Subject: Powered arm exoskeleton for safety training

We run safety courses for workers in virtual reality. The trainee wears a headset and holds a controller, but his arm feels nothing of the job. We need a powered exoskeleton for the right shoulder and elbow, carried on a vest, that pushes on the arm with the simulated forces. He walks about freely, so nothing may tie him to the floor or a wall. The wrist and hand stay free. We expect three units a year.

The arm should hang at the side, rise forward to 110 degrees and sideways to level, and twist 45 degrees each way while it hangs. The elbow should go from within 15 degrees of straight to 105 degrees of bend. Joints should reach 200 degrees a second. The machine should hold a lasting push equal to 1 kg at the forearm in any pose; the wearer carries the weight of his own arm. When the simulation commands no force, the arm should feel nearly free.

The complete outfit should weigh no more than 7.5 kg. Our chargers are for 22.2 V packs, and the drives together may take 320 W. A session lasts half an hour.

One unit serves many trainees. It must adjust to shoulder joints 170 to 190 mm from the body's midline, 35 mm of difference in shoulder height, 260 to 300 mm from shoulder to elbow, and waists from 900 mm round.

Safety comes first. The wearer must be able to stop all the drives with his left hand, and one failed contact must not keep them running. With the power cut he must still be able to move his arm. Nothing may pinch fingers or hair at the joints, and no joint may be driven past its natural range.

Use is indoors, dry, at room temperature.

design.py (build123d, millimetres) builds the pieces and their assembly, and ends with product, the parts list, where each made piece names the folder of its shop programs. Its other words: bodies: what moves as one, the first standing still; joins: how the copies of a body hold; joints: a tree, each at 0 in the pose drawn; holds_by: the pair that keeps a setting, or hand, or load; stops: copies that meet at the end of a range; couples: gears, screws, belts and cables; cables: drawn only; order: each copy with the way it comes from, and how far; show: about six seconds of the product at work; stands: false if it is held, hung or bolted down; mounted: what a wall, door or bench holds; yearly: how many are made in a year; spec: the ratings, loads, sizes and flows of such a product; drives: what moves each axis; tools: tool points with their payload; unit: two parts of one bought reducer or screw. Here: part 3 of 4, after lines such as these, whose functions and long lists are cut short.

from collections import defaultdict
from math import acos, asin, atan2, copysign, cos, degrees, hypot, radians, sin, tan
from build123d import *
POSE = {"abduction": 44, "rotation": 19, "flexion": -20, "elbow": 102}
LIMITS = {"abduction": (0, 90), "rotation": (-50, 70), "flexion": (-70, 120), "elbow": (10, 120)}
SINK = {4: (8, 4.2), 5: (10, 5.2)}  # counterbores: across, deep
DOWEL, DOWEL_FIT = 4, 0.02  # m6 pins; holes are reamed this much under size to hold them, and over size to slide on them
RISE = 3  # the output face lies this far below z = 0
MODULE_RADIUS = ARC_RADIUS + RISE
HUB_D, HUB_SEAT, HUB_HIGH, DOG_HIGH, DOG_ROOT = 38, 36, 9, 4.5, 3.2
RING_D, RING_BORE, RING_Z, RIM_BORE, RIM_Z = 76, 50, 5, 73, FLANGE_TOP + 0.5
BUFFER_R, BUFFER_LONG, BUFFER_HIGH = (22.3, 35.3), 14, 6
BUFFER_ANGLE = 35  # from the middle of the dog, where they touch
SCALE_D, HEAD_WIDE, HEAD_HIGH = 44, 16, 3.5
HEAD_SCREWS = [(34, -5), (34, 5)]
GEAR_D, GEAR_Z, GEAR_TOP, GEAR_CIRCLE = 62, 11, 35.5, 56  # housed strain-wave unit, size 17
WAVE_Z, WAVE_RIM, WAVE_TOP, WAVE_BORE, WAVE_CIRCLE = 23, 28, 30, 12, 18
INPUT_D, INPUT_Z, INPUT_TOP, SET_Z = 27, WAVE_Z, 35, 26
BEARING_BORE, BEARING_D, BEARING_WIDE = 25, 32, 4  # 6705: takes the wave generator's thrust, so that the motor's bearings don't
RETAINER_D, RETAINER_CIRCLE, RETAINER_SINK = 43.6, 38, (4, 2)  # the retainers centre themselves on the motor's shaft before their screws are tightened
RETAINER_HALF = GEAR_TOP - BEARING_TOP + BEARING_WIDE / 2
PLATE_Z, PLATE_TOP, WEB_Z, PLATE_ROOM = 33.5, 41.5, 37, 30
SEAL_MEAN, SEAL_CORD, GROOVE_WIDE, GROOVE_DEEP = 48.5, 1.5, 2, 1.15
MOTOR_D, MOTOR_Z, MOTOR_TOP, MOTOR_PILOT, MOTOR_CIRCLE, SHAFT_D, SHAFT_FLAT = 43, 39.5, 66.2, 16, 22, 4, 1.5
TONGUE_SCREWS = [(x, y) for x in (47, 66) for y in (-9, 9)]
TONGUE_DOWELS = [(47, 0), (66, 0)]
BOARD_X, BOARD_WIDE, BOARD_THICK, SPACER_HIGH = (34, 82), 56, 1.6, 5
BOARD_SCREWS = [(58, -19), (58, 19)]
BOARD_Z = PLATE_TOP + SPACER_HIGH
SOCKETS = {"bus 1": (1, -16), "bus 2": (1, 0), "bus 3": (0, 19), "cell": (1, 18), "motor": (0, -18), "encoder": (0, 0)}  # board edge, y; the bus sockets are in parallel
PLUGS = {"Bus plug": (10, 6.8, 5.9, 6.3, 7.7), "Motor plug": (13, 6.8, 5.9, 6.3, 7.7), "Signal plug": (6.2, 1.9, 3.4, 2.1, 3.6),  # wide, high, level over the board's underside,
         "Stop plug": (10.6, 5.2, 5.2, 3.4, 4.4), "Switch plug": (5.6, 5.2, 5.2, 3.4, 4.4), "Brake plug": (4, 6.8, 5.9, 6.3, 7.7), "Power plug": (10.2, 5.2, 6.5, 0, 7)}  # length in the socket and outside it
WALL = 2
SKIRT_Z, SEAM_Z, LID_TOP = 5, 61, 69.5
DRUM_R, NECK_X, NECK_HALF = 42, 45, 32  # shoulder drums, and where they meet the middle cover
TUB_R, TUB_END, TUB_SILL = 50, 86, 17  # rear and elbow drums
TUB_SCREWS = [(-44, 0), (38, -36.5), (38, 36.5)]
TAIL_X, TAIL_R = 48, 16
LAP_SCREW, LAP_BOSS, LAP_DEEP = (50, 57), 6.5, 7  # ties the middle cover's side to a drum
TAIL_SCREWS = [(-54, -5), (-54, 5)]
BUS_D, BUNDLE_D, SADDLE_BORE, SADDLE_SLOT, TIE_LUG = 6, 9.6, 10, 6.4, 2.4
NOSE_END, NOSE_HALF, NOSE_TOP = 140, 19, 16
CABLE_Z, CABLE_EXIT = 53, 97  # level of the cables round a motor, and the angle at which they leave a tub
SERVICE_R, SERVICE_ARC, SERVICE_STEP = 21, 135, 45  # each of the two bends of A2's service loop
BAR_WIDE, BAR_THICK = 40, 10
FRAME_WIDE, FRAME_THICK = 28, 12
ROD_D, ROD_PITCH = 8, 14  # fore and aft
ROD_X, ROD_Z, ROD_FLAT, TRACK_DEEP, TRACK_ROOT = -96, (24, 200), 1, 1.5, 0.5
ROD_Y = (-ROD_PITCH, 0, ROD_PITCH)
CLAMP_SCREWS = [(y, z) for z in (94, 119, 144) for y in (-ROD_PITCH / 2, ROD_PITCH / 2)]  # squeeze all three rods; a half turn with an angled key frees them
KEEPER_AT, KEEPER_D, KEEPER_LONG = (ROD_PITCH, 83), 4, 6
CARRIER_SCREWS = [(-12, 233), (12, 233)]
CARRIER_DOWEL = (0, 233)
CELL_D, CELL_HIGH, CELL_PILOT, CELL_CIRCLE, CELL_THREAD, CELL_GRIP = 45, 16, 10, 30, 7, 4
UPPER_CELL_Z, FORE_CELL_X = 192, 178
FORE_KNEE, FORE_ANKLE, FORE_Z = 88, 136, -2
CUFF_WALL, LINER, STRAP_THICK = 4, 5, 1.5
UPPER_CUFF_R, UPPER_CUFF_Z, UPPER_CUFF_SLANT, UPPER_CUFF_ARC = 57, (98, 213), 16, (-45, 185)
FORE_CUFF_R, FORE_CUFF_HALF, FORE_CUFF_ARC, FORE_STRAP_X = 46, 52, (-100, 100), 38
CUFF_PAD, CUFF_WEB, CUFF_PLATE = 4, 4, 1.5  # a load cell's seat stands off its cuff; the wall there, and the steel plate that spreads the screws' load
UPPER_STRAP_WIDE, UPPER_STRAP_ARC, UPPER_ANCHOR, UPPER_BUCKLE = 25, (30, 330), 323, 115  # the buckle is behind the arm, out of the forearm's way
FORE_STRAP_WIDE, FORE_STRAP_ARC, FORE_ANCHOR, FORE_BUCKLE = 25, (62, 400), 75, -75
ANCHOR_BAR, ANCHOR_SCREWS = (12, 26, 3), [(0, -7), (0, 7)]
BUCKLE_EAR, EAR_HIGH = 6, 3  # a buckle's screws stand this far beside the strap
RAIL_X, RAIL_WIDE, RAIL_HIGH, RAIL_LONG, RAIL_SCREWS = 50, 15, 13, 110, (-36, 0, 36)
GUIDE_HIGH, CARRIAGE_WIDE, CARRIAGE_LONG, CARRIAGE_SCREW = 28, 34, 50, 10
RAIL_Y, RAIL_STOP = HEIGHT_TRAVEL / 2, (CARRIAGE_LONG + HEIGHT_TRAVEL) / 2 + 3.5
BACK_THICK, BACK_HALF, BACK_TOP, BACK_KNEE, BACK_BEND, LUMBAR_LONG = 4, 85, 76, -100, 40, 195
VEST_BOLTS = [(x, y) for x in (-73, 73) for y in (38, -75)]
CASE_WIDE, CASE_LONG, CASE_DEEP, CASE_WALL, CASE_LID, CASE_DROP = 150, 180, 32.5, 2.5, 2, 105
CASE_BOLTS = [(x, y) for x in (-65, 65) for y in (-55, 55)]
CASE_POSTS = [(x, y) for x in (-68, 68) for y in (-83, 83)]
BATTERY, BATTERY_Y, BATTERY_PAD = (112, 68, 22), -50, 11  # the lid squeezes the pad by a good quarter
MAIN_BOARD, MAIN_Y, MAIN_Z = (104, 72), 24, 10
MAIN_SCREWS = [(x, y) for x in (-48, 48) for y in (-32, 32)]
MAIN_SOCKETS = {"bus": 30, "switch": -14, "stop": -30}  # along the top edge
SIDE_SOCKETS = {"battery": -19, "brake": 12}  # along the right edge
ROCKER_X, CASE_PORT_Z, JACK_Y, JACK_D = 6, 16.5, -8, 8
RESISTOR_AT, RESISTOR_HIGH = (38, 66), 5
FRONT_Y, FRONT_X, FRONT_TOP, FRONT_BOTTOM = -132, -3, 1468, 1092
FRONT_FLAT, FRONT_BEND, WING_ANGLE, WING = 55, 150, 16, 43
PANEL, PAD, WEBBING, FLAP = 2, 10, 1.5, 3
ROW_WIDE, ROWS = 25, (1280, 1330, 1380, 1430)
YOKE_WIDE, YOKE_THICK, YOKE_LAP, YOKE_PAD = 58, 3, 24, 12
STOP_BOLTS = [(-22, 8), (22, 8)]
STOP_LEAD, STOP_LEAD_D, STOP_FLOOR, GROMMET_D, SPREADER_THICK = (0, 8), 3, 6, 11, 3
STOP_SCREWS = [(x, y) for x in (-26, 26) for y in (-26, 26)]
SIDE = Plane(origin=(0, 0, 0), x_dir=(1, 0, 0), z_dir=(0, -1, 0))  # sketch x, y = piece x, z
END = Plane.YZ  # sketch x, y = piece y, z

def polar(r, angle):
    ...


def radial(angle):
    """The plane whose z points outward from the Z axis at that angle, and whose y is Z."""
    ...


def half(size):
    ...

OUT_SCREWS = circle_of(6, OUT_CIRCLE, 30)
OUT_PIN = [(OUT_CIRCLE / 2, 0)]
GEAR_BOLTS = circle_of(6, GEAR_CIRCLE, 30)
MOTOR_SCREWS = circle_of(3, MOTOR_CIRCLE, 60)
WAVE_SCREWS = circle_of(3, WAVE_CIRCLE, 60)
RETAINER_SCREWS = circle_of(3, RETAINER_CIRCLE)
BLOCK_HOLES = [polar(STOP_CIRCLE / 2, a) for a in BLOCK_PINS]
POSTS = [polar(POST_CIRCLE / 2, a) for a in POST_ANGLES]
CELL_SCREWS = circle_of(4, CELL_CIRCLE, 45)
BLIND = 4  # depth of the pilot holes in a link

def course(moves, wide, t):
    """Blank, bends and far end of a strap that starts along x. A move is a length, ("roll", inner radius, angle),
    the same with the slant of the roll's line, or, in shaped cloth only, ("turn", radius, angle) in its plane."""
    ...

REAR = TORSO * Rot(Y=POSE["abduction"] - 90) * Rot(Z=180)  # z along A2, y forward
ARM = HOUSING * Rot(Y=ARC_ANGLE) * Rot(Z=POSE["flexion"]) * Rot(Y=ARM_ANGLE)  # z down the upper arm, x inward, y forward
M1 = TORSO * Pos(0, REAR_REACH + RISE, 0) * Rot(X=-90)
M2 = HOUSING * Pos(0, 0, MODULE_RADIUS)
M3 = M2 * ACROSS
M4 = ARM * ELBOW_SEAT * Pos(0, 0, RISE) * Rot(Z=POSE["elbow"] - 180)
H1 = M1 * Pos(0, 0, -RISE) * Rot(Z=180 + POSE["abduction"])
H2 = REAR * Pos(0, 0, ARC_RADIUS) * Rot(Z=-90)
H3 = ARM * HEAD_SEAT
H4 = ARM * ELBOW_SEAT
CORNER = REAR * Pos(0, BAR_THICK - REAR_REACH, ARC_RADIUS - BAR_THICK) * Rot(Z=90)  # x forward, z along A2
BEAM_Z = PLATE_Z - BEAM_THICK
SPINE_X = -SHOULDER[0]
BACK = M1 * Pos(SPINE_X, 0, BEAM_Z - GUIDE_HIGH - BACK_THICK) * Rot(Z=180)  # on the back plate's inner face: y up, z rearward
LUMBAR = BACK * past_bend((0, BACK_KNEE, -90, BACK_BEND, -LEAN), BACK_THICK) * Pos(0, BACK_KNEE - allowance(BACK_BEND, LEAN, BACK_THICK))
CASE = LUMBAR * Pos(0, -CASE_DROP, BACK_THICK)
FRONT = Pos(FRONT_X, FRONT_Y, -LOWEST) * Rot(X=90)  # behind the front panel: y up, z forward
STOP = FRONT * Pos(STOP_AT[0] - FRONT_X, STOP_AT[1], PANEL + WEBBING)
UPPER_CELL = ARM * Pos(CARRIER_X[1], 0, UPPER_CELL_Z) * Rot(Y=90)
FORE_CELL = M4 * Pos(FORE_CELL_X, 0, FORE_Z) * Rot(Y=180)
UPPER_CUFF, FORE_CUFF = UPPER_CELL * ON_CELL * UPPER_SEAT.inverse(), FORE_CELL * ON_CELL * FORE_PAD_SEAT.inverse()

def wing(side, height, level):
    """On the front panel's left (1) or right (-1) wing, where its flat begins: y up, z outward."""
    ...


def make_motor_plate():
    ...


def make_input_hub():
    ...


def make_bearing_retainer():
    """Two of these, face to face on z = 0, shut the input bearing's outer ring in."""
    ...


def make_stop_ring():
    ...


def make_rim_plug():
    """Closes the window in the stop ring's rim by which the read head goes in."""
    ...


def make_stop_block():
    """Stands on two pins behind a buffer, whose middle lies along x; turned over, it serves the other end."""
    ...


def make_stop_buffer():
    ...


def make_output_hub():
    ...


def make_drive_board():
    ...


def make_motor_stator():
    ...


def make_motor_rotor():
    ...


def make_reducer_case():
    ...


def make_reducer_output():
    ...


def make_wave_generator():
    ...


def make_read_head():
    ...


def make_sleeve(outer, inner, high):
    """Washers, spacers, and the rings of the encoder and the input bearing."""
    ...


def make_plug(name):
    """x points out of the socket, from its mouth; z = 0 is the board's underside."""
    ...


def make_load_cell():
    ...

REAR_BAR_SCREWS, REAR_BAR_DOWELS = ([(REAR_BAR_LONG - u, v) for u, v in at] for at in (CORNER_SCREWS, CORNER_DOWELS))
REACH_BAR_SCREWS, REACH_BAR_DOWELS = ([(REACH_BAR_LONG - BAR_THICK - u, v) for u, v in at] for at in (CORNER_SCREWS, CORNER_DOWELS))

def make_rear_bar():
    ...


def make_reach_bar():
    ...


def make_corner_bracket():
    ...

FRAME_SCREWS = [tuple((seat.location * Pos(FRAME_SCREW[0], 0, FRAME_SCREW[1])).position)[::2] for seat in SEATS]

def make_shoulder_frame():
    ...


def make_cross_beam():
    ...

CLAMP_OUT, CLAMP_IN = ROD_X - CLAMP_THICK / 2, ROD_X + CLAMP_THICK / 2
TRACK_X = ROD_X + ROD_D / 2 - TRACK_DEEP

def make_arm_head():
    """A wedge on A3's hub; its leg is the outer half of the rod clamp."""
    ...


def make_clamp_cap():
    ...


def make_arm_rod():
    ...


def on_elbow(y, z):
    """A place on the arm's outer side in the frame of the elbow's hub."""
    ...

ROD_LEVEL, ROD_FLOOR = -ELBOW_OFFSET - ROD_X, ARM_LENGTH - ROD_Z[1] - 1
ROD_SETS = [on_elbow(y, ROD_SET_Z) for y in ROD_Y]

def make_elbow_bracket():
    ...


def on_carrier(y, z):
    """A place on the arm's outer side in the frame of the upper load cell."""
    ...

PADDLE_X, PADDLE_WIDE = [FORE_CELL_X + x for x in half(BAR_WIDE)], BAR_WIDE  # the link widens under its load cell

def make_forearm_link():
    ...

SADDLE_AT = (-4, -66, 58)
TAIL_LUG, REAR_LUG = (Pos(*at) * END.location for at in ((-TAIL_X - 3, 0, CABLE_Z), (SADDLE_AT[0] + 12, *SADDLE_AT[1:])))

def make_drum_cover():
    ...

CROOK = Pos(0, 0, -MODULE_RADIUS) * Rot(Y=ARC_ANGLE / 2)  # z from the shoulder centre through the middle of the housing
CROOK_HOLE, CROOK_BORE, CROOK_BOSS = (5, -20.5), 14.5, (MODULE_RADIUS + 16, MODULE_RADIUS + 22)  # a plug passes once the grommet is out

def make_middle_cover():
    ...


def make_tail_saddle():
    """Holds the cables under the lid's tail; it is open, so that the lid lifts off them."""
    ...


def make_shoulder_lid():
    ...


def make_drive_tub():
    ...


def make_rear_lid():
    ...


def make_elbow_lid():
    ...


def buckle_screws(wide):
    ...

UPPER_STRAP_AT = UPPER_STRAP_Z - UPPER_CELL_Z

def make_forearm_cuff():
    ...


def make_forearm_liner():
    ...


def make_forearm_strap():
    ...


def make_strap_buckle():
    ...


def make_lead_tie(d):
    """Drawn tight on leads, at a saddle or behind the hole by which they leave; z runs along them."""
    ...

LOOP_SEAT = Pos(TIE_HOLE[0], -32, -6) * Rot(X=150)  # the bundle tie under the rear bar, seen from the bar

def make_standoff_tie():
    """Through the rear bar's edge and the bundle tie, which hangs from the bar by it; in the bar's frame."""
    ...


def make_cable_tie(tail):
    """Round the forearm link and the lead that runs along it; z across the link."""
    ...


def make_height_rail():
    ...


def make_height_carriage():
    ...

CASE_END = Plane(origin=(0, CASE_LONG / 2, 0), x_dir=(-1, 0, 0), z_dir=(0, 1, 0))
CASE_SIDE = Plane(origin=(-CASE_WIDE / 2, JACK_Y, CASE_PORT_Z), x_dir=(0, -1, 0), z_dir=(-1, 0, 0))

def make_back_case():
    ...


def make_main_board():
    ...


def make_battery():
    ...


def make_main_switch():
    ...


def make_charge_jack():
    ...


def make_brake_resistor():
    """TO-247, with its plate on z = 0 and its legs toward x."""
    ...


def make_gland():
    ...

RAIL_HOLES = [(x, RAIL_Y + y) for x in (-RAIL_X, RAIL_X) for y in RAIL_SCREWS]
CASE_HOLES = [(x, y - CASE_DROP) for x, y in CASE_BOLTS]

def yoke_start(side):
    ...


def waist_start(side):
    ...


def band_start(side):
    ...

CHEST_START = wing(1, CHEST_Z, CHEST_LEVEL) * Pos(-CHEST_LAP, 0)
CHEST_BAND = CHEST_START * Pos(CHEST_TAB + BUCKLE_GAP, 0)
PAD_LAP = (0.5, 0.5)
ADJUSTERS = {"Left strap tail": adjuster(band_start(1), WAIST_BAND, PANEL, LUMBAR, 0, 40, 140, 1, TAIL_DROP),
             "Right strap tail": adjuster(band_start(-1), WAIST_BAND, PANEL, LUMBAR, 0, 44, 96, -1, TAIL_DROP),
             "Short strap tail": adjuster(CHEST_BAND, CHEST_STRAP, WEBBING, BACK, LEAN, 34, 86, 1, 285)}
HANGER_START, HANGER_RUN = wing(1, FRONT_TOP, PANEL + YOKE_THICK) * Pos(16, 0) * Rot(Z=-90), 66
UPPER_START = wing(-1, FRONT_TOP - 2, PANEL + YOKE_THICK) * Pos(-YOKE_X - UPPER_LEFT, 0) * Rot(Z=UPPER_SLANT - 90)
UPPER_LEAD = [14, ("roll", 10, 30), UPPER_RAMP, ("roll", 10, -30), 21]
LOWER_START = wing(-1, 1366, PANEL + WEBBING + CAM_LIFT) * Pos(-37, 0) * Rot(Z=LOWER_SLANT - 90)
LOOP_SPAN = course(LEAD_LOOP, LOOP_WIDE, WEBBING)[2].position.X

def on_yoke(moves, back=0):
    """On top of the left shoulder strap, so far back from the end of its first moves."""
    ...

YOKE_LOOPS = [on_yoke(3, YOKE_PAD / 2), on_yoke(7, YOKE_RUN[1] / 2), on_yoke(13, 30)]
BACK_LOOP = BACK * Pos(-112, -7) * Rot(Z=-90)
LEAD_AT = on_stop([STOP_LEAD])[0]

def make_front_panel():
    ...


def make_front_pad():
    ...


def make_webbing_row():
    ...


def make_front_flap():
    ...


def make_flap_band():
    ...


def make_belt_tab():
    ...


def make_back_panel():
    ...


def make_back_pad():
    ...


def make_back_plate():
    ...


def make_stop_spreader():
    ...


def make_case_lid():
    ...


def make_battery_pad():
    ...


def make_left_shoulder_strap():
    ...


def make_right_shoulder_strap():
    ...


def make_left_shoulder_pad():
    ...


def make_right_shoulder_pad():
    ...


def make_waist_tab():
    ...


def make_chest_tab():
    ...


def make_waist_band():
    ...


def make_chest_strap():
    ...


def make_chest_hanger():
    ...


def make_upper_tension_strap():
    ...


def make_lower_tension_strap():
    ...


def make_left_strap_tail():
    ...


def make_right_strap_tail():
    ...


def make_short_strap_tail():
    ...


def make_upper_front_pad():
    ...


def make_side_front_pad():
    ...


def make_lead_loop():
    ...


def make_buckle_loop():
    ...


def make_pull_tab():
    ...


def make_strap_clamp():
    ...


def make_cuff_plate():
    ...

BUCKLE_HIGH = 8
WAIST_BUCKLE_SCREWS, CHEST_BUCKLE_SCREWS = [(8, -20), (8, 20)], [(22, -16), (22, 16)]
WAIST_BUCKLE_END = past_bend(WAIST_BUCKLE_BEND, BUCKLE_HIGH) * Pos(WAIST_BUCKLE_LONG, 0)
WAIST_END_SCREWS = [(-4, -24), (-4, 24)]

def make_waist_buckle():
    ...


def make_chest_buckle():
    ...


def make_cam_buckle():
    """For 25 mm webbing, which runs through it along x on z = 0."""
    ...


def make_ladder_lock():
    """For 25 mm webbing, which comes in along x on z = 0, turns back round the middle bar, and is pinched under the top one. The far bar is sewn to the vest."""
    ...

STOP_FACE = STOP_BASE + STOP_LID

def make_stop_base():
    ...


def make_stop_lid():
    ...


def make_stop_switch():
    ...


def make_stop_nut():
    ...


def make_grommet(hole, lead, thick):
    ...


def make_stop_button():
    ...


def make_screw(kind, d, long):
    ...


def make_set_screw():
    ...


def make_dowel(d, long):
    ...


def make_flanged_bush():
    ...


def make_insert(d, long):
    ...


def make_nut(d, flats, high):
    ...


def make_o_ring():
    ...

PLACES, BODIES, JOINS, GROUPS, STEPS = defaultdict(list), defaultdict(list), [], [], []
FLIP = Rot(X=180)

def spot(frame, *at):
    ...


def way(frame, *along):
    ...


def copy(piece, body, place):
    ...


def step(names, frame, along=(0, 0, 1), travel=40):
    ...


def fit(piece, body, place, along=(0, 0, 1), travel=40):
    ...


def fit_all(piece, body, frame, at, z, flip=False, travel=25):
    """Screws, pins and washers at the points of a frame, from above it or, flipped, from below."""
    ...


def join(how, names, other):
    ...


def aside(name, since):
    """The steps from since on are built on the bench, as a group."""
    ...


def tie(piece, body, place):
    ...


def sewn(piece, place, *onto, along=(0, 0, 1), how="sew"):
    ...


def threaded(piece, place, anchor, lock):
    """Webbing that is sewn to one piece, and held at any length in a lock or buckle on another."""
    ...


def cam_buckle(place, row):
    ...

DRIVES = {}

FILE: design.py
def drive(joint, m, hub, case, out):
    """One drive module in the frame m, its output in the frame hub; returns its group."""
    rotor, since = joint + " rotor", len(STEPS)
    fit("Motor plate", case, m)
    motor = step([copy("Motor stator", case, m), copy("Motor rotor", rotor, m)], m)
    fit_all("Button screw M3x6", case, m, MOTOR_SCREWS, WEB_Z, True)
    split, hub = m * Pos(0, 0, GEAR_TOP - RETAINER_HALF), hub * Pos(0, 0, RISE)
    fit("Bearing retainer", case, split, (0, 0, -1))
    fit("Input hub", rotor, m, (0, 0, -1))
    step([copy("Input bearing inner", rotor, m * Pos(0, 0, WAVE_TOP)), copy("Input bearing outer", case, m * Pos(0, 0, WAVE_TOP))], m, (0, 0, -1))
    fit("Bearing retainer", case, split * FLIP)
    fit_all("Cap screw M2x8", case, split * FLIP, RETAINER_SCREWS, RETAINER_HALF - RETAINER_SINK[1])
    fit("Set screw M3x4", rotor, m * Pos(SHAFT_FLAT + 4, 0, SET_Z) * Rot(Y=90), travel=10)
    wave = fit("Wave generator", rotor, m, (0, 0, -1))
    fit_all("Cap screw M3x10", rotor, m, WAVE_SCREWS, WAVE_Z, True)
    fit("O-ring", case, m * Pos(0, 0, GEAR_TOP + GROOVE_DEEP / 2), (0, 0, -1))
    gear = step([copy("Reducer case", case, m), copy("Reducer output", out, hub)], m, (0, 0, -1))
    ring = fit("Stop ring", case, m, (0, 0, -1))
    fit_all("Cap screw M3x35", case, m, GEAR_BOLTS, PLATE_TOP, travel=45)
    fit("Encoder head", case, m, (0, 0, -1))
    fit_all("Cap screw M2x4", case, m, HEAD_SCREWS, RING_Z + 2, True)
    join("glue", fit("Rim plug", case, m, (0, 0, -1)), ring)
    x, y, _ = (m.inverse() * hub * Pos(-1, 0)).position
    dog, turn, buffers = degrees(atan2(y, x)), -1 if joint in CASE_TURNS else 1, []
    for limit, side in zip(LIMITS[joint], (-1, 1)):
        end = m * Rot(Z=dog + turn * (limit - POSE[joint] + side * BUFFER_ANGLE)) * Pos(0, 0, RING_Z - BUFFER_HIGH / 2) * Rot(X=90 - 90 * turn * side)
        pins = step([copy("Stop pin", case, m * Pos(*tuple((m.inverse() * end * Pos(*at)).position)[:2], RING_Z - BUFFER_HIGH)) for at in BLOCK_HOLES], m, (0, 0, -1))
        join("press", pins, ring)
        stop = step([copy("Stop block", case, end)], m, (0, 0, -1))[0]
        join("glue", pins, stop)
        buffers += step([copy("Stop buffer", case, end)], m, (0, 0, -1))
        join("glue", buffers[-1], stop)
    inner = len(STEPS)
    output = fit("Output hub", out, hub)
    join("glue", fit("Encoder ring", out, hub * Pos(0, 0, RING_Z)), output)
    join("press", fit_all("Dowel 3x20", out, hub, OUT_PIN, -RISE - BLIND), output)
    step(aside(joint + " hub", inner), m, (0, 0, -1))
    DRIVES[joint] = dict(m=m, case=case, out=out, motor=motor, wave=wave, flexspline=gear[1], hub=output, buffers=buffers, turn=turn)
    return aside(joint + " drive", since)


def plug_of(socket):
    return "Bus plug" if socket.startswith("bus") else "Motor plug" if socket == "motor" else "Signal plug"


def mouth(m, socket):
    edge, y = SOCKETS[socket]
    return m * Pos(BOARD_X[edge], y, BOARD_Z) * Rot(Z=180 - 180 * edge)


def plug_in(plug, body, place):
    moves = ((PLUGS[plug][3] + 1, 0, 0), (0, 0, 30))
    STEPS.append({"put": [copy(plug, body, place)], "path": [[round(v * max(move), 3) for v in way(place, *move)] for move in moves]})


def mount(joint, m, hub, case, out, link, *sockets):
    """Dowels a drive onto the link that carries its tongue, adds its board and plugs in its leads."""
    join("press", fit_all("Dowel 4x12", case, m, TONGUE_DOWELS, PLATE_Z - 6), link)
    step(drive(joint, m, hub, case, out), m, travel=60)
    fit_all("Cap screw M4x12", case, m, TONGUE_SCREWS, PLATE_TOP - SINK[4][1])
    fit_all("Board spacer", case, m, BOARD_SCREWS, PLATE_TOP)
    fit("Drive board", case, m * Pos(0, 0, BOARD_Z))
    fit_all("Button screw M3x12", case, m, BOARD_SCREWS, BOARD_Z + BOARD_THICK)
    for socket in ("motor", "encoder", *sockets):
        plug_in(plug_of(socket), case, mouth(m, socket))


def close_tub(lid, m, case):
    fit("Drive tub", case, m, (0, 0, -1), 75)
    lid = fit(lid, case, m, travel=80)
    fit_all("Cap screw M3x35", case, m, POSTS, LID_TOP, travel=45)
    fit_all("Tapping screw 2.9x9.5", case, m, TUB_SCREWS, LID_TOP)
    return lid


def tie_down(lid, body, lug):
    join("tie", tie("Saddle tie", body, lug * Pos(0, TIE_LUG / 2, 0.2) * Rot(Z=-90)), lid)

def bolt_output(hub, body):
    fit_all("Cap screw M4x25", body, hub, OUT_SCREWS, SINK[4][1] - BAR_THICK, True, 50)


def cuff_on_cell(limb, buckle, r, wide, anchor, buckle_angle, straps_at, cell, cuff, body):
    """A load cell on its link, and on it a cuff with its liner, straps and buckles."""
    fit("Load cell", body, cell)
    fit_all("Cap screw M4x10", body, cell, CELL_SCREWS, -CELL_GRIP, True)
    since, strap, liner = len(STEPS), limb + " strap", limb + " liner"
    shell, ears = fit(limb + " cuff", body, cuff), buckle_screws(wide)
    for z in straps_at:
        fixed, free = (cuff * Pos(0, 0, z) * radial(angle).location for angle in (anchor, buckle_angle))
        join("press", fit_all("Insert M3x4", body, fixed, ANCHOR_SCREWS, r) + fit_all("Insert M3x4", body, free, ears, r), shell)
        webbing = copy(strap, body, cuff * Pos(0, 0, z))
        STEPS.append({"put": [webbing], "in_place": "wound"})
        fit("Strap clamp", body, fixed * Pos(0, 0, r + STRAP_THICK))
        fit_all("Button screw M3x8", body, fixed, ANCHOR_SCREWS, r + STRAP_THICK + ANCHOR_BAR[2])
        join("clamp", step([copy(buckle, body, cuff * Pos(0, 0, z))], free, travel=20), webbing)
        fit_all("Bright screw M3x6", body, free, ears, r + EAR_HIGH)
    step(aside(shell.lower()[:-2], since), cell, travel=30)
    fit("Cuff plate", body, cell * Pos(0, 0, CELL_HIGH + CUFF_WEB), travel=20)
    fit_all("Button screw M4x12", body, cell, CELL_SCREWS, CELL_HIGH + CUFF_WEB + CUFF_PLATE, travel=15)
    join("glue", fit(liner, body, cuff, (0, 0, 1), 100), shell)


CASE_TURNS = ("rotation", "elbow")  # at A2 and the elbow the drive's case turns and its output stands

# The vest is sewn, and the stop goes on its chest
panel = fit("Front panel", "vest", FRONT)
rows = [sewn("Webbing row", FRONT * Pos(0, z, PANEL), panel) for z in ROWS]
flap = sewn("Front flap", FRONT * Pos(0, 0, PANEL), panel)
sewn("Flap band", FRONT * Pos(0, 0, PANEL + FLAP), flap)
sewn("Belt tab", FRONT * Pos(0, 0, -FLAP), panel, along=(0, 0, -1))
for piece in ("Front pad", "Upper front pad"):
    sewn(piece, FRONT * Pos(0, 0, -PAD), panel, along=(0, 0, -1), how="glue")
sewn("Side front pad", wing(1, 0, -PAD), panel, along=(0, 0, -1), how="glue")
sewn("Pull tab", FRONT * Pos(-8, 1455, PANEL + WEBBING) * Rot(Z=-108), rows[3])
sewn("Pull tab", FRONT * Pos(-FRONT_FLAT, ROWS[2], -FRONT_BEND) * Rot(Y=-4) * Pos(0, 0, FRONT_BEND + PANEL + WEBBING) * Rot(Z=-62) * Pos(-36, 0), rows[2])
back = copy("Back panel", "vest", BACK * Pos(0, 0, -PANEL))
yokes, waists = {}, {}
for side, hand in ((1, "Left"), (-1, "Right")):
    yokes[side] = sewn(f"{hand} shoulder strap", yoke_start(side), back, along=(1, 0, 0))
    if side == 1:
        step([back], BACK, (0, 0, -1), 30)
    sewn(f"{hand} shoulder pad", yoke_start(side) * Pos(YOKE_LAP - PAD_LAP[0], 0, -YOKE_PAD), yokes[side], along=(0, side, 0), how="glue")
    STEPS[-1]["travel"] = 90
for side in (1, -1):
    tab = sewn("Waist tab", waist_start(side), flap)
    waists[side] = sewn("Waist band", band_start(side), along=(1, 0, 0))
    buckle = waist_start(side) * Pos(0, 0, PANEL)
    sewn("Waist buckle", buckle, tab, waists[side])
    fit_all("Bright screw M3x5", "vest", buckle, WAIST_BUCKLE_SCREWS, BUCKLE_HIGH)
    fit_all("Bright screw M3x5", "vest", buckle * WAIST_BUCKLE_END, WAIST_END_SCREWS, BUCKLE_HIGH)
tab = sewn("Chest tab", CHEST_START, rows[2])
chest = sewn("Chest strap", CHEST_BAND, along=(1, 0, 0.3))
buckle = CHEST_START * Pos(0.5, 0, WEBBING)
sewn("Chest buckle", buckle, tab, chest)
fit_all("Bright screw M3x5", "vest", buckle, CHEST_BUCKLE_SCREWS, BUCKLE_HIGH)
for (piece, (start, lock, _)), band in zip(ADJUSTERS.items(), (waists[1], waists[-1], chest)):
    threaded(piece, start, band, sewn("Ladder lock", lock, back))
threaded("Chest hanger", HANGER_START, yokes[1], sewn("Ladder lock", HANGER_START * Pos(HANGER_RUN, 0), rows[2]))
threaded("Upper tension strap", UPPER_START, yokes[-1], cam_buckle(UPPER_START * course(UPPER_LEAD, 10, WEBBING)[2], rows[2]))
threaded("Lower tension strap", LOWER_START, back, cam_buckle(LOWER_START, rows[1]))
for place, cloth in (*[(place, yokes[1]) for place in YOKE_LOOPS], (BACK_LOOP, back)):
    sewn("Lead loop", place * Rot(Z=90) * Pos(-LOOP_SPAN / 2, 0), cloth)
fit("Stop base", "vest", STOP)
since, spreader = len(STEPS), STOP * Pos(0, 0, -WEBBING - PANEL - SPREADER_THICK)
join("snap", [fit("Stop spreader", "vest", spreader)], fit("Grommet", "vest", spreader * Pos(*STOP_LEAD), (0, 0, -1)))
step(aside("stop spreader", since), STOP, (0, 0, -1))
fit_all("Button screw M4x20", "vest", STOP, STOP_BOLTS, -WEBBING - PANEL - SPREADER_THICK, True)
fit_all("Lock nut M4", "vest", STOP, STOP_BOLTS, STOP_FLOOR, travel=40)
tie("Stop lead tie", "vest", STOP * Pos(*STOP_LEAD, STOP_FLOOR))
since = len(STEPS)
fit("Stop lid", "vest", STOP)
step([copy("Stop switch", "vest", STOP), copy("Stop button", "stop button", STOP)], STOP, travel=50)
fit("Stop nut", "vest", STOP, (0, 0, -1))
step(aside("stop cover", since), STOP, travel=50)
fit_all("Bright screw M3x20", "vest", STOP, STOP_SCREWS, STOP_FACE - 3)

# Back plate with its guides, and the case
since = len(STEPS)
fit("Back plate", "vest", BACK)
for x in (-RAIL_X, RAIL_X):
    rail, carriage = (BACK * Pos(x, y, BACK_THICK) for y in (RAIL_Y, 0))
    step([copy("Height rail", "vest", rail), copy("Height carriage", "carriage", carriage * Rot(Z=180 if x > 0 else 0))], BACK)  # knobs inward, clear of the vest's bolts
    fit_all("Cap screw M4x6", "vest", rail, [(0, -RAIL_STOP), (0, RAIL_STOP)], RAIL_HIGH)
fit_all("Button screw M4x10", "vest", BACK, RAIL_HOLES, 0, True)
step(aside("back frame", since), BACK)
fit_all("Flanged bush", "vest", BACK, VEST_BOLTS, -PANEL, True)
fit_all("Button screw M4x14", "vest", BACK, VEST_BOLTS, -PANEL - 1, True)
fit_all("Lock nut M4", "vest", BACK, VEST_BOLTS, BACK_THICK)
since = len(STEPS)
case = fit("Back case", "vest", CASE)
join("press", fit_all("Insert M4x6", "vest", CASE, CASE_BOLTS, 0, True), case)
join("press", fit_all("Insert M3x4", "vest", CASE, CASE_POSTS, CASE_DEEP), case)
fit("Main board", "vest", CASE * Pos(0, MAIN_Y, MAIN_Z))
fit_all("Tapping screw 2.9x9.5", "vest", CASE * Pos(0, MAIN_Y), MAIN_SCREWS, MAIN_Z + BOARD_THICK, travel=35)
MAIN_MOUTHS = {name: CASE * Pos(x, MAIN_Y + MAIN_BOARD[1] / 2, MAIN_Z) * Rot(Z=90) for name, x in MAIN_SOCKETS.items()}
MAIN_MOUTHS |= {name: CASE * Pos(MAIN_BOARD[0] / 2, MAIN_Y + y, MAIN_Z) for name, y in SIDE_SOCKETS.items()}
MAIN_PLUGS = {"bus": "Bus plug", "stop": "Stop plug", "switch": "Switch plug", "battery": "Power plug", "brake": "Brake plug"}
for name, plug in MAIN_PLUGS.items():
    plug_in(plug, "vest", MAIN_MOUTHS[name])
PORTS = CASE * CASE_END.location
for name in ("bus", "stop"):
    fit("Cable gland", "vest", PORTS * Pos(-MAIN_SOCKETS[name], CASE_PORT_Z), travel=25)
fit_all("Gland nut", "vest", PORTS, [(-MAIN_SOCKETS[k], CASE_PORT_Z) for k in ("bus", "stop")], -CASE_WALL, True, 8)
join("snap", fit("Main switch", "vest", PORTS * Pos(-ROCKER_X, CASE_PORT_Z)), case)
JACK, RESISTOR = CASE * CASE_SIDE.location, CASE * Pos(*RESISTOR_AT, CASE_DEEP)
fit("Charge jack", "vest", JACK)
fit("Jack nut", "vest", JACK * Pos(0, 0, -CASE_WALL) * FLIP, travel=11)
fit("Battery", "vest", CASE * Pos(0, BATTERY_Y, CASE_WALL))
inner = len(STEPS)
lid = fit("Case lid", "vest", CASE * Pos(0, 0, CASE_DEEP))
join("glue", fit("Battery pad", "vest", CASE * Pos(0, BATTERY_Y, CASE_DEEP - BATTERY_PAD), (0, 0, -1)), lid)
fit("Brake resistor", "vest", RESISTOR, (0, 0, -1))
fit("Button screw M3x12", "vest", RESISTOR * Pos(0, 0, CASE_LID))
fit("Lock nut M3", "vest", RESISTOR * Pos(0, 0, -RESISTOR_HIGH) * FLIP)
step(aside("case cover", inner), CASE)
fit_all("Button screw M3x6", "vest", CASE, CASE_POSTS, CASE_DEEP + CASE_LID)
step(aside("back case", since), CASE)
fit_all("Flanged bush", "vest", LUMBAR, CASE_HOLES, -PANEL, True)
fit_all("Button screw M4x12", "vest", LUMBAR, CASE_HOLES, -PANEL - 1, True)
sewn("Back pad", BACK * Pos(0, 0, -PANEL - PAD), back, along=(0, 0, -1), how="glue")

# A1 on the cross beam, and the rear link
since = len(STEPS)
mount("abduction", M1, H1, "carriage", "rear link", fit("Cross beam", "carriage", M1), "bus 1", "bus 2")
tie_down(close_tub("Rear lid", M1, "carriage"), "carriage", M1 * REAR_LUG)
step(aside("rear drive", since), M1, travel=60)
BEAM_SCREWS = [(SPINE_X + x + dx, 0) for x in (-RAIL_X, RAIL_X) for dx in (-CARRIAGE_SCREW, CARRIAGE_SCREW)]
fit_all("Washer M5", "carriage", M1, BEAM_SCREWS, BEAM_Z + 6)
fit_all("Cap screw M5x14", "carriage", M1, BEAM_SCREWS, BEAM_Z + 7)
since = len(STEPS)
corner = fit("Corner bracket", "rear link", CORNER)
for piece, hub, screws, dowels in (("Rear bar", H1, REAR_BAR_SCREWS, REAR_BAR_DOWELS), ("Reach bar", H2, REACH_BAR_SCREWS, REACH_BAR_DOWELS)):
    join("press", fit_all("Dowel 4x16", "rear link", hub, dowels, -BAR_THICK - 8), corner)
    fit(piece, "rear link", hub)
    fit_all("Cap screw M5x14", "rear link", hub, screws, -SINK[5][1])
step(aside("rear link", since), H1, (0, 0, -1), 12)
bolt_output(H1, "rear link")

# A2 and A3 in the shoulder housing
since = len(STEPS)
frame = fit("Shoulder frame", "housing", M2)
cover, entry = step([copy("Middle cover", "housing", M2)], M2 * CROOK, (0, 0, -1), 60), M2 * CROOK * Pos(*CROOK_HOLE, CROOK_BOSS[0])
join("snap", cover, fit("Split grommet", "housing", entry, (0, 0, -1), 15))
tie("Bundle tie", "housing", entry * Pos(0, 0, CROOK_BOSS[1] - CROOK_BOSS[0] + 1.8))
fit_all("Cap screw M3x10", "housing", M2 * SIDE.location, FRAME_SCREWS, FRAME_WIDE / 2 + 4, travel=30)
mount("rotation", M2, H2, "housing", "rear link", frame, "bus 1", "bus 3")
mount("flexion", M3, H3, "housing", "upper arm", frame, "bus 1", "bus 3", "cell")
for m in (M2, M3):
    fit("Drum cover", "housing", m, travel=70)
    fit_all("Tapping screw 2.9x9.5", "housing", m * SIDE.location, [LAP_SCREW], NECK_HALF)
inner = len(STEPS)
fit("Shoulder lid", "housing", M2)
saddle = fit("Tail saddle", "housing", M3, (0, 0, -1))
fit_all("Tapping screw 2.9x9.5", "housing", M3, TAIL_SCREWS, LID_TOP)
step(aside("shoulder cover", inner), M2 * CROOK, travel=50)
for m in (M2, M3):
    fit_all("Cap screw M3x35", "housing", m, POSTS, LID_TOP, travel=45)
tie_down(saddle, "housing", M3 * TAIL_LUG)
step(aside("shoulder housing", since), M2)
bolt_output(H2, "rear link")
LOOP_TIE = H1 * LOOP_SEAT
bundle, standoff = tie("Bundle tie", "rear link", LOOP_TIE * Rot(Z=90)), tie("Standoff tie", "rear link", H1)
for held in ("Rear bar-1", *bundle):
    join("tie", standoff, held)
step([copy("Arm head", "upper arm", ARM)], H3, (0, 0, -1), 20)
bolt_output(H3, "upper arm")

# Elbow, forearm and the rods
since = len(STEPS)
link = fit("Forearm link", "forearm", M4)
mount("elbow", M4, H4, "forearm", "lower arm", link, "bus 1", "bus 3", "cell")
tie("Lead tie", "forearm", M4 * radial(CABLE_EXIT).location * Pos(0, CABLE_Z, TUB_R - WALL - 0.8) * FLIP * Rot(Z=90))
close_tub("Elbow lid", M4, "forearm")
cuff_on_cell("Forearm", "Strap buckle", FORE_CUFF_R, FORE_STRAP_WIDE, FORE_ANCHOR, FORE_BUCKLE, (-FORE_STRAP_X, FORE_STRAP_X), FORE_CELL, FORE_CUFF, "forearm")
for piece, x in (("Long cable tie", NOSE_END + 4), ("Cable tie", NOSE_END + 11)):
    join("tie", tie(piece, "forearm", M4 * Pos(x, 0)), link)
inner = len(STEPS)
bracket = fit("Elbow bracket", "lower arm", H4)
rods = step([copy("Arm rod", "lower arm", ARM * Pos(ROD_X, y)) for y in ROD_Y], ARM, (0, 0, -1))
join("glue", rods, bracket)  # retaining compound: each rod carries its share of the twist
fit_all("Set screw M3x4", "lower arm", H4, ROD_SETS, ROD_LEVEL - ROD_D / 2 + ROD_FLAT - 4, True)
join("press", fit_all("Dowel 4x16", "lower arm", H4, [on_elbow(*CARRIER_DOWEL)], -2, True), bracket)
step(aside("rod set", inner), H4, (0, 0, -1), 20)
bolt_output(H4, "lower arm")
step(aside("elbow", since), ARM, (0, 0, 1), 130)
INWARD = ARM * END.location
cap = fit("Clamp cap", "upper arm", ARM, (1, 0, 0), 20)
fit_all("Button screw M4x14", "upper arm", INWARD, CLAMP_SCREWS, CLAMP_IN)
fit_all("Keeper screw", "upper arm", INWARD, [KEEPER_AT], TRACK_X + KEEPER_LONG)
since = len(STEPS)
fit("Cuff carrier", "lower arm", UPPER_CELL)
cuff_on_cell("Upper", "Cuff buckle", UPPER_CUFF_R, UPPER_STRAP_WIDE, UPPER_ANCHOR, UPPER_BUCKLE, (UPPER_STRAP_AT,), UPPER_CELL, UPPER_CUFF, "lower arm")
step(aside("upper cuff set", since), UPPER_CELL, travel=20)
fit_all("Cap screw M5x16", "lower arm", UPPER_CELL, [on_carrier(*at) for at in CARRIER_SCREWS], -SINK[5][1])


# ---- Harness
SOCKET_LEVEL = BOARD_Z + PLUGS["Bus plug"][2]
SERVICE_LOOP = REAR * Pos(40, -22, 94) * Rot(10, -25, -5)  # the middle of A2's service loop: above the wearer's shoulder, inside the housing's sweep


def on(body, frame, *points):
    """Points of a cable in a frame; a point may be followed by three more numbers, its direction there."""
    return [(body, Vector(spot(frame, *p[:3])), Vector(way(frame, *p[3:])) if p[3:] else None) for p in points]


def plugged(body, plug, place, leaving, shift=0):
    """The end of a lead, from its contacts in the socket to the back of its plug."""
    *_, level, nose, back = PLUGS[plug]
    points = [(x, shift, level, 1 if leaving else -1, 0, 0) for x in (-(nose or 6), back)]
    return on(body, place, *points[::1 if leaving else -1])


def socket(body, m, name, leaving, shift=0):
    return plugged(body, plug_of(name), mouth(m, name), leaving, shift)


def main_socket(name, shift=0):
    return plugged("vest", MAIN_PLUGS[name], MAIN_MOUTHS[name], True, shift)


def cable(d, finish, *runs):
    points = [p for run in runs for p in run]
    through = []
    for k, (body, at, heading) in enumerate(points):
        before, after = points[max(k - 1, 0)][1], points[min(k + 1, len(points) - 1)][1]
        heading = heading or sum((v.normalized() for v in (at - before, after - at) if v.length), Vector()).normalized()
        through.append([body, [round(v, 2) for v in at], [round(v, 3) for v in heading]])
    return {"d": d, "finish": finish, "through": through}


def drive_leads(m, body):
    """The motor's flat lead and the encoder's."""
    return [cable(1.5, "grey plastic", on(body, m, (28.5, -8, 45.4, 0, -1, 0), (30.5, -23, 46.5, 0, -1, 0.1), (25.5, -28.5, 48.5, -1, 0, 0.3), (20.8, -23.5, 51.3, 0, 1, 0.3)), socket(body, m, "motor", False)),
            cable(1.5, "black plastic", on(body, m, (RING_D / 2, 0, RING_Z + 2, 1, 0, 0), (43, 6, 10), (37, 23, 20), (29, 29, 37, -0.1, 0, 1), (28.5, 21, 46, 0, -1, 0.15), (25.5, 5, 49.5, 0, -1, 0.1)), socket(body, m, "encoder", False))]


def service_loop(dz):
    """An open S between the two bundle ties, which pays out as the housing swings forward."""
    turns = [radians(a) for a in range(-SERVICE_ARC, SERVICE_ARC + 1, SERVICE_STEP)]
    return on("rear link", SERVICE_LOOP, *[(-SERVICE_R * sin(t), copysign(SERVICE_R * (1 - cos(t)), t), dz, -cos(t), sin(abs(t)), 0) for t in turns])


def shoulder_run(dy):
    """From A1's board over its drum, in A1's slack loop behind it, past the rear bar, and through A2's service loop into the crook of the housing. It is gripped at the saddle, the bar and the crook."""
    (x, y, z), (u, v) = SADDLE_AT, CROOK_HOLE
    return (socket("carriage", M1, "bus 1", True, dy),
            on("carriage", M1, (101, -17 + dy, SOCKET_LEVEL, 1, -0.15, 0), (120 + dy, -44, 55 + dy), (90, y - 3, z + dy), (x + 18, y, z + dy, -1, 0, 0), (x - 14, y, z + dy, -1, 0, 0),
               (-36, -56, 65 + dy), (-34, -36, 78 + dy), (-14, -14, 79 + dy), (-11, 8, 79 + dy), (-27, 19, 79 + dy), (-43, 6, 79 + dy), (-49, -18, 76 + dy)),
            on("rear link", H1, (70, -10, 58 + dy), (78 + dy, -12, 36), (80 + dy, -18, 14)), on("rear link", LOOP_TIE, (dy, 0, 0, 0, 0, 1), (dy, 0, 4, 0, 0, 1)),
            service_loop(dy),
            on("housing", M2 * CROOK, (u, v + dy, CROOK_BOSS[0] - 2, 0, 0, 1), (u, v + dy, CROOK_BOSS[1] + 6, 0, 0, 1), (u + 5, v + 1 + dy, MODULE_RADIUS + 59, 0, 0.1, 1)),
            socket("housing", M2, "bus 1", False, dy))


def to_tail(dz):
    """Round the guard of A3's rotor and out through the saddle under the lid's tail."""
    z = CABLE_Z + dz
    return on("housing", M3, (14, 24, z), *[(*polar(27, a), z, *polar(1, a + 90), 0) for a in (95, 135)], (-TAIL_X + 2, 0, z, -1, 0, 0), (-TAIL_X - 12, 0, z, -1, 0, 0))


def port(name):
    """From a socket of the main board out through its gland."""
    x = MAIN_SOCKETS[name]
    return main_socket(name) + on("vest", CASE, (x, CASE_LONG / 2 - 9, CASE_PORT_Z, 0, 1, 0), (x, CASE_LONG / 2 + 23, CASE_PORT_Z, 0, 1, 0))


def stop_run():
    """From the main board through a slack loop on the back, over the left shoulder and down between the front pads; it crosses no buckle."""
    (x, y), r, level = STOP_LEAD, 3.2 * STOP_LEAD_D, 2 - PAD
    over = [YOKE_LOOPS[2], on_yoke(12), on_yoke(11), on_yoke(10), on_yoke(8), YOKE_LOOPS[1], on_yoke(6), on_yoke(4), on_yoke(3), on_yoke(2)]
    behind = level - PANEL - WEBBING
    return (port("stop"),
            on("vest", BACK, (-50, -80, 20, -1, 0, 0), (-77, -104, 14), (-88, -140, 2, 0, -1, -0.2), (-103, -156, -2, -1, 0, 0), (-118, -138, -1, 0, 1, 0.1), (-85, -72, 6, 0, 1, 0), (-85, -48, 6, 0, 1, 0)),
            on("vest", BACK_LOOP, (6, 0, 2, -1, 0, 0), (-3, 0, 2, -1, 0, 0), (-18, 0, YOKE_THICK + 2, -1, 0, 0)),
            *[on("vest", place, (0, 0, 2, -1, 0, 0)) for place in over],
            on("vest", wing(1, FRONT_TOP, 0), (12, 14, 4, -1, -0.3, 0.1), (-3, 12, 5, -1, -0.15, 0), (-14, -3, -5, 0, -1, -0.4)),
            on("vest", wing(1, LEAD_AT[1], 0), (-12, 90, -6, 0, -1, 0), (-9, 18, -5, 0, -1, 0), (-27, 0, -8, -1, 0, -0.2)),
            on("vest", STOP, (x + 23, y - 9, behind, -1, 0, 0), (x + 0.8 * r, y - 0.6 * r, behind, -0.8, 0.6, 0), (x, y, behind + r, 0, 0, 1), (x, y, STOP_FLOOR + 6, 0, 0, 1), (x, y, STOP_FACE - 30, 0, 0, 1)))


CABLES = [
    *[cable(2.4, finish, main_socket("battery", y), on("vest", CASE, (68 + 0.8 * y, -6, CASE_PORT_Z, 0, -1, 0), (68 + 0.8 * y, -26, CASE_PORT_Z, 0, -1, 0), (BATTERY[0] / 2, -38 - y, CASE_PORT_Z, -1, 0, 0)))
      for finish, y in (("red plastic", 2.5), ("black plastic", -2.5))],
    *[cable(1.5, finish, on("vest", JACK, (0, z, -12, 0, 0, -1)), on("vest", CASE, (-57, JACK_Y - 6, 26 + z), (-66, -26, 22 + z, 0, -1, 0), (-BATTERY[0] / 2, -38, CASE_PORT_Z + z, 1, 0, 0)))
      for finish, z in (("red plastic", 1.2), ("black plastic", -1.2))],
    *[cable(1.5, "red plastic", main_socket("switch", -x / 3), on("vest", CASE, (MAIN_SOCKETS["switch"] + x / 3, 72, 22, 0, 0, 1), (MAIN_SOCKETS["switch"] + x / 2, 62, 28, 0, -1, 0), (x - 4, 44, 25, 1, 0, -0.3),
                                                                (ROCKER_X + x, 58, CASE_PORT_Z, 0, 1, 0), (ROCKER_X + x, CASE_LONG / 2 - 17, CASE_PORT_Z, 0, 1, 0))) for x in (-3.5, 3.5)],
    *[cable(1.5, "black plastic", main_socket("brake", -y / 5), on("vest", CASE, (68 - y / 4, 46, 19, 0, 1, 0.3), (66 - y / 2, 58, 27, 0, 1, 0.3)), on("vest", RESISTOR, (20, -y, -2.6, -1, 0, 0))) for y in half(10.2)],
    cable(STOP_LEAD_D, "black rubber", *stop_run()),
    cable(BUS_D, "black rubber", port("bus"), on("vest", BACK, (2, -60, 38)), on("carriage", BACK, (2, -20, 62), (44, 0, 68)), on("carriage", M1, (100, 0, SOCKET_LEVEL, -1, 0, 0)), socket("carriage", M1, "bus 2", False)),
    cable(BUS_D, "black rubber", *shoulder_run(0)),
    cable(1.8, "red plastic", *shoulder_run(-3.9)),
    cable(1.8, "yellow plastic", *shoulder_run(3.9)),
    cable(BUS_D, "black rubber", socket("housing", M2, "bus 3", True),  # once round the guard of A2's rotor, so that either plug can be drawn
          on("housing", M2, (10, 25.5, CABLE_Z), *[(*polar(27.4, a), CABLE_Z + rise, *polar(1, a + 90), 0) for a, rise in ((110, 0), (150, 1), (190, 3), (230, 5), (270, 7))], (24, -21, 62), (52, -2, 61), (76, 14, 57)),
          socket("housing", M3, "bus 1", False)),
    cable(BUS_D, "black rubber", socket("housing", M3, "bus 3", True), to_tail(0), on("housing", M3, (-TAIL_X - 31, 20, CABLE_Z - 5, -0.1, 1, -0.25)),
          on("lower arm", ARM, (-110, -26, 176), (-98, -52, 215), (-94, -64, 262), (-94, -84, 282), (-96, -102, 262), (-99, -90, 222), (-108, -64, 199), (-123, -44, 195)),  # slack loop behind the elbow
          on("forearm", M4, (*polar(66, CABLE_EXIT + 6), CABLE_Z - 6), *[(*polar(r, CABLE_EXIT), CABLE_Z, *polar(-1, CABLE_EXIT), 0) for r in (TUB_R + 1, TUB_R - 7)], (8, 26, CABLE_Z)), socket("forearm", M4, "bus 3", False)),
    cable(1.5, "blue plastic", socket("housing", M3, "cell", True, 1), on("housing", M3, (90.5, 22, 55), (80, 25, 60), (40, 26, 60)), to_tail(3.8), on("upper arm", ARM, (-122, 12, 152), (-104, 24, 160), (-94, 24, 116), (-85, 22, 88), (-76, 21, 122), (-84, 14, 160)),
          on("lower arm", ARM, (-82, -6, 163), (-74, -31, 169), (-67, -36, UPPER_CELL_Z - 5), (-67, -CELL_D / 2, UPPER_CELL_Z, 0, 1, 0))),
    cable(1.5, "green plastic", socket("housing", M3, "cell", True, -1), on("housing", M3, (90.5, 19.5, 55), (80, 22.5, 59.5), (40, 24, 61)), to_tail(-3.8), on("upper arm", ARM, (-126, 12, 154), (-105, 27, 163), (-95, 27, 116), (-85, 25, 88), (-75, 24, 122), (-83, 17, 162)),
          on("lower arm", ARM, (-82, -6, 165.5), (-76, -30, 171), (-69, -35, UPPER_CELL_Z - 4), (-69, -CELL_D / 2, UPPER_CELL_Z + 1, 0, 1, 0))),
    cable(1.5, "black rubber", socket("forearm", M4, "cell", True), on("forearm", M4, (100, 18, 44), (124, 16, 16), (NOSE_END + 1, 15.5, FORE_Z + 6, 1, 0, -0.2), (NOSE_END + 12, 15.5, FORE_Z + 5, 1, 0, 0),
                                                                   (PADDLE_X[0] + 1, 23, FORE_Z + 4), (FORE_CELL_X - 7, 34, FORE_Z - 2), (FORE_CELL_X, CELL_D / 2, FORE_Z - 6, 0, -1, 0))),
    cable(1, "black plastic", socket("forearm", M4, "bus 1", True, -3.3), on("forearm", M4, (BOARD_X[1] + 11, SOCKETS["bus 1"][1], SOCKET_LEVEL, 0, 1, 0)), socket("forearm", M4, "bus 1", False, 3.3)),
    *[lead for d in DRIVES.values() for lead in drive_leads(d["m"], d["case"])],
]


def placed(piece, shape):
    return [place * shape for place in PLACES[piece]]


SCREWS = {f"{name} M{d}x{long}": (kind, d, long) for name, kind, sizes in (
    ("Cap screw", "ISO4762", ((2, 4), (2, 8), (3, 10), (3, 35), (4, 6), (4, 10), (4, 12), (4, 25), (5, 14), (5, 16))),
    ("Button screw", "ISO7380", ((3, 6), (3, 8), (3, 12), (4, 10), (4, 12), (4, 14), (4, 20))),
    ("Bright screw", "ISO7380", ((3, 5), (3, 6), (3, 20)))) for d, long in sizes}

if __name__ == "__main__":
    assembly = Compound(children=[
        *placed("Front panel", make_front_panel()),  # Front panel
        *placed("Webbing row", make_webbing_row()),  # Webbing row
        *placed("Front flap", make_front_flap()),  # Front flap
        *placed("Flap band", make_flap_band()),  # Flap band
        *placed("Belt tab", make_belt_tab()),  # Belt tab

        *placed("Front pad", make_front_pad()),  # Front pad
        *placed("Upper front pad", make_upper_front_pad()),  # Upper front pad
        *placed("Side front pad", make_side_front_pad()),  # Side front pad
        *placed("Lead loop", make_lead_loop()),  # Lead loop
        *placed("Pull tab", make_pull_tab()),  # Pull tab
        *placed("Back panel", make_back_panel()),  # Back panel
        *placed("Left shoulder strap", make_left_shoulder_strap()),  # Left shoulder strap
        *placed("Left shoulder pad", make_left_shoulder_pad()),  # Left shoulder pad
        *placed("Right shoulder strap", make_right_shoulder_strap()),  # Right shoulder strap
        *placed("Right shoulder pad", make_right_shoulder_pad()),  # Right shoulder pad
        *placed("Waist tab", make_waist_tab()),  # Waist tab
        *placed("Waist band", make_waist_band()),  # Waist band
        *placed("Waist buckle", make_waist_buckle()),  # Waist buckle
        *placed("Bright screw M3x5", make_screw("ISO7380", 3, 5)),  # Bright screw M3x5
        *placed("Left strap tail", make_left_strap_tail()),  # Left strap tail
        *placed("Right strap tail", make_right_strap_tail()),  # Right strap tail
        *placed("Short strap tail", make_short_strap_tail()),  # Short strap tail
        *placed("Chest tab", make_chest_tab()),  # Chest tab
        *placed("Chest strap", make_chest_strap()),  # Chest strap
        *placed("Chest buckle", make_chest_buckle()),  # Chest buckle
        *placed("Chest hanger", make_chest_hanger()),  # Chest hanger
        *placed("Ladder lock", make_ladder_lock()),  # Ladder lock
        *placed("Upper tension strap", make_upper_tension_strap()),  # Upper tension strap
        *placed("Cam buckle", make_cam_buckle()),  # Cam buckle
        *placed("Buckle loop", make_buckle_loop()),  # Buckle loop
        *placed("Lower tension strap", make_lower_tension_strap()),  # Lower tension strap
        *placed("Stop base", make_stop_base()),  # Stop base
        *placed("Stop spreader", make_stop_spreader()),  # Stop spreader
        *placed("Grommet", make_grommet(GROMMET_D, GROMMET_D - 3, SPREADER_THICK)),  # Grommet
        *placed("Stop lead tie", make_lead_tie(STOP_LEAD_D)),  # Stop lead tie
        *placed("Button screw M4x20", make_screw("ISO7380", 4, 20)),  # Button screw M4x20
        *placed("Lock nut M4", make_nut(4, 7, 5)),  # Lock nut M4
        *placed("Stop lid", make_stop_lid()),  # Stop lid
        *placed("Stop switch", make_stop_switch()),  # Stop switch
        *placed("Stop button", make_stop_button()),  # Stop button
        *placed("Stop nut", make_stop_nut()),  # Stop nut
        *placed("Bright screw M3x20", make_screw("ISO7380", 3, 20)),  # Bright screw M3x20
        *placed("Back plate", make_back_plate()),  # Back plate
        *placed("Height rail", make_height_rail()),  # Height rail
        *placed("Height carriage", make_height_carriage()),  # Height carriage
        *placed("Cap screw M4x6", make_screw("ISO4762", 4, 6)),  # Cap screw M4x6
        *placed("Button screw M4x10", make_screw("ISO7380", 4, 10)),  # Button screw M4x10
        *placed("Flanged bush", make_flanged_bush()),  # Flanged bush
        *placed("Button screw M4x14", make_screw("ISO7380", 4, 14)),  # Button screw M4x14
        *placed("Back case", make_back_case()),  # Back case
        *placed("Insert M4x6", make_insert(4, 6)),  # Insert M4x6
        *placed("Insert M3x4", make_insert(3, 4)),  # Insert M3x4
        *placed("Main board", make_main_board()),  # Main board
        *placed("Tapping screw 2.9x9.5", make_screw("TAPPING", 2.9, 9.5)),  # Tapping screw 2.9x9.5
        *placed("Bus plug", make_plug("Bus plug")),  # Bus plug
        *placed("Stop plug", make_plug("Stop plug")),  # Stop plug
        *placed("Switch plug", make_plug("Switch plug")),  # Switch plug
        *placed("Brake plug", make_plug("Brake plug")),  # Brake plug
        *placed("Power plug", make_plug("Power plug")),  # Power plug
        *placed("Cable gland", make_gland()),  # Cable gland
        *placed("Gland nut", make_nut(12, 17, 5)),  # Gland nut
        *placed("Main switch", make_main_switch()),  # Main switch
        *placed("Charge jack", make_charge_jack()),  # Charge jack
        *placed("Jack nut", make_nut(JACK_D, 10, 2)),  # Jack nut
        *placed("Brake resistor", make_brake_resistor()),  # Brake resistor
        *placed("Lock nut M3", make_nut(3, 5.5, 4)),  # Lock nut M3
        *placed("Battery", make_battery()),  # Battery
        *placed("Case lid", make_case_lid()),  # Case lid
        *placed("Battery pad", make_battery_pad()),  # Battery pad
        *placed("Button screw M3x6", make_screw("ISO7380", 3, 6)),  # Button screw M3x6
        *placed("Button screw M4x12", make_screw("ISO7380", 4, 12)),  # Button screw M4x12
        *placed("Back pad", make_back_pad()),  # Back pad
        *placed("Cross beam", make_cross_beam()),  # Cross beam
        *placed("Dowel 4x12", make_dowel(4, 12)),  # Dowel 4x12
        *placed("Motor plate", make_motor_plate()),  # Motor plate
        *placed("Motor stator", make_motor_stator()),  # Motor stator
        *placed("Motor rotor", make_motor_rotor()),  # Motor rotor
        *placed("Input hub", make_input_hub()),  # Input hub
        *placed("Bearing retainer", make_bearing_retainer()),  # Bearing retainer
        *placed("Input bearing inner", make_sleeve((BEARING_BORE + BEARING_D) / 2 - 0.1, BEARING_BORE, BEARING_WIDE)),  # Input bearing inner
        *placed("Input bearing outer", make_sleeve(BEARING_D, (BEARING_BORE + BEARING_D) / 2, BEARING_WIDE)),  # Input bearing outer
        *placed("Set screw M3x4", make_set_screw()),  # Set screw M3x4
        *placed("Wave generator", make_wave_generator()),  # Wave generator
        *placed("Cap screw M2x8", make_screw("ISO4762", 2, 8)),  # Cap screw M2x8
        *placed("O-ring", make_o_ring()),  # O-ring
        *placed("Reducer case", make_reducer_case()),  # Reducer case
        *placed("Reducer output", make_reducer_output()),  # Reducer output
        *placed("Stop ring", make_stop_ring()),  # Stop ring
        *placed("Cap screw M3x35", make_screw("ISO4762", 3, 35)),  # Cap screw M3x35
        *placed("Stop pin", make_dowel(DOWEL, 12)),  # Stop pin
        *placed("Stop block", make_stop_block()),  # Stop block
        *placed("Stop buffer", make_stop_buffer()),  # Stop buffer
        *placed("Output hub", make_output_hub()),  # Output hub
        *placed("Encoder ring", make_sleeve(SCALE_D, HUB_SEAT, HEAD_HIGH)),  # Encoder ring
        *placed("Dowel 3x20", make_dowel(3, 20)),  # Dowel 3x20
        *placed("Encoder head", make_read_head()),  # Encoder head
        *placed("Cap screw M2x4", make_screw("ISO4762", 2, 4)),  # Cap screw M2x4
        *placed("Rim plug", make_rim_plug()),  # Rim plug
        *placed("Cap screw M4x12", make_screw("ISO4762", 4, 12)),  # Cap screw M4x12
        *placed("Board spacer", make_sleeve(6, 3.2, SPACER_HIGH)),  # Board spacer
        *placed("Drive board", make_drive_board()),  # Drive board
        *placed("Button screw M3x12", make_screw("ISO7380", 3, 12)),  # Button screw M3x12
        *placed("Motor plug", make_plug("Motor plug")),  # Motor plug
        *placed("Signal plug", make_plug("Signal plug")),  # Signal plug
        *placed("Drive tub", make_drive_tub()),  # Drive tub
        *placed("Rear lid", make_rear_lid()),  # Rear lid
        *placed("Saddle tie", make_lead_tie(BUNDLE_D + TIE_LUG)),  # Saddle tie
        *placed("Washer M5", make_sleeve(10, 5.3, 1)),  # Washer M5
        *placed("Cap screw M5x14", make_screw("ISO4762", 5, 14)),  # Cap screw M5x14
        *placed("Corner bracket", make_corner_bracket()),  # Corner bracket
        *placed("Dowel 4x16", make_dowel(4, 16)),  # Dowel 4x16
        *placed("Rear bar", make_rear_bar()),  # Rear bar
        *placed("Reach bar", make_reach_bar()),  # Reach bar
        *placed("Cap screw M5x16", make_screw("ISO4762", 5, 16)),  # Cap screw M5x16
        *placed("Cap screw M4x25", make_screw("ISO4762", 4, 25)),  # Cap screw M4x25
        *placed("Shoulder frame", make_shoulder_frame()),  # Shoulder frame
        *placed("Middle cover", make_middle_cover()),  # Middle cover
        *placed("Split grommet", make_grommet(CROOK_BORE, BUNDLE_D, CROOK_BOSS[1] - CROOK_BOSS[0])),  # Split grommet
        *placed("Bundle tie", make_lead_tie(BUNDLE_D)),  # Bundle tie
        *placed("Standoff tie", make_standoff_tie()),  # Standoff tie
        *placed("Cap screw M3x10", make_screw("ISO4762", 3, 10)),  # Cap screw M3x10
        *placed("Drum cover", make_drum_cover()),  # Drum cover
        *placed("Shoulder lid", make_shoulder_lid()),  # Shoulder lid
        *placed("Tail saddle", make_tail_saddle()),  # Tail saddle
        *placed("Arm head", make_arm_head()),  # Arm head
        *placed("Forearm link", make_forearm_link()),  # Forearm link
        *placed("Lead tie", make_lead_tie(BUS_D)),  # Lead tie
        *placed("Elbow lid", make_elbow_lid()),  # Elbow lid
        *placed("Load cell", make_load_cell()),  # Load cell
        *placed("Forearm cuff", make_forearm_cuff()),  # Forearm cuff
        *placed("Forearm strap", make_forearm_strap()),  # Forearm strap
        *placed("Strap clamp", make_strap_clamp()),  # Strap clamp
        *placed("Cuff plate", make_cuff_plate()),  # Cuff plate
        *placed("Bright screw M3x6", make_screw("ISO7380", 3, 6)),  # Bright screw M3x6
        *placed("Cap screw M4x10", make_screw("ISO4762", 4, 10)),  # Cap screw M4x10
        *placed("Button screw M3x8", make_screw("ISO7380", 3, 8)),  # Button screw M3x8
        *placed("Forearm liner", make_forearm_liner()),  # Forearm liner
        *placed("Strap buckle", make_strap_buckle()),  # Strap buckle
        *placed("Long cable tie", make_cable_tie(67)),  # Long cable tie
        *placed("Cable tie", make_cable_tie(0)),  # Cable tie
        *placed("Elbow bracket", make_elbow_bracket()),  # Elbow bracket
        *placed("Arm rod", make_arm_rod()),  # Arm rod
        *placed("Clamp cap", make_clamp_cap()),  # Clamp cap
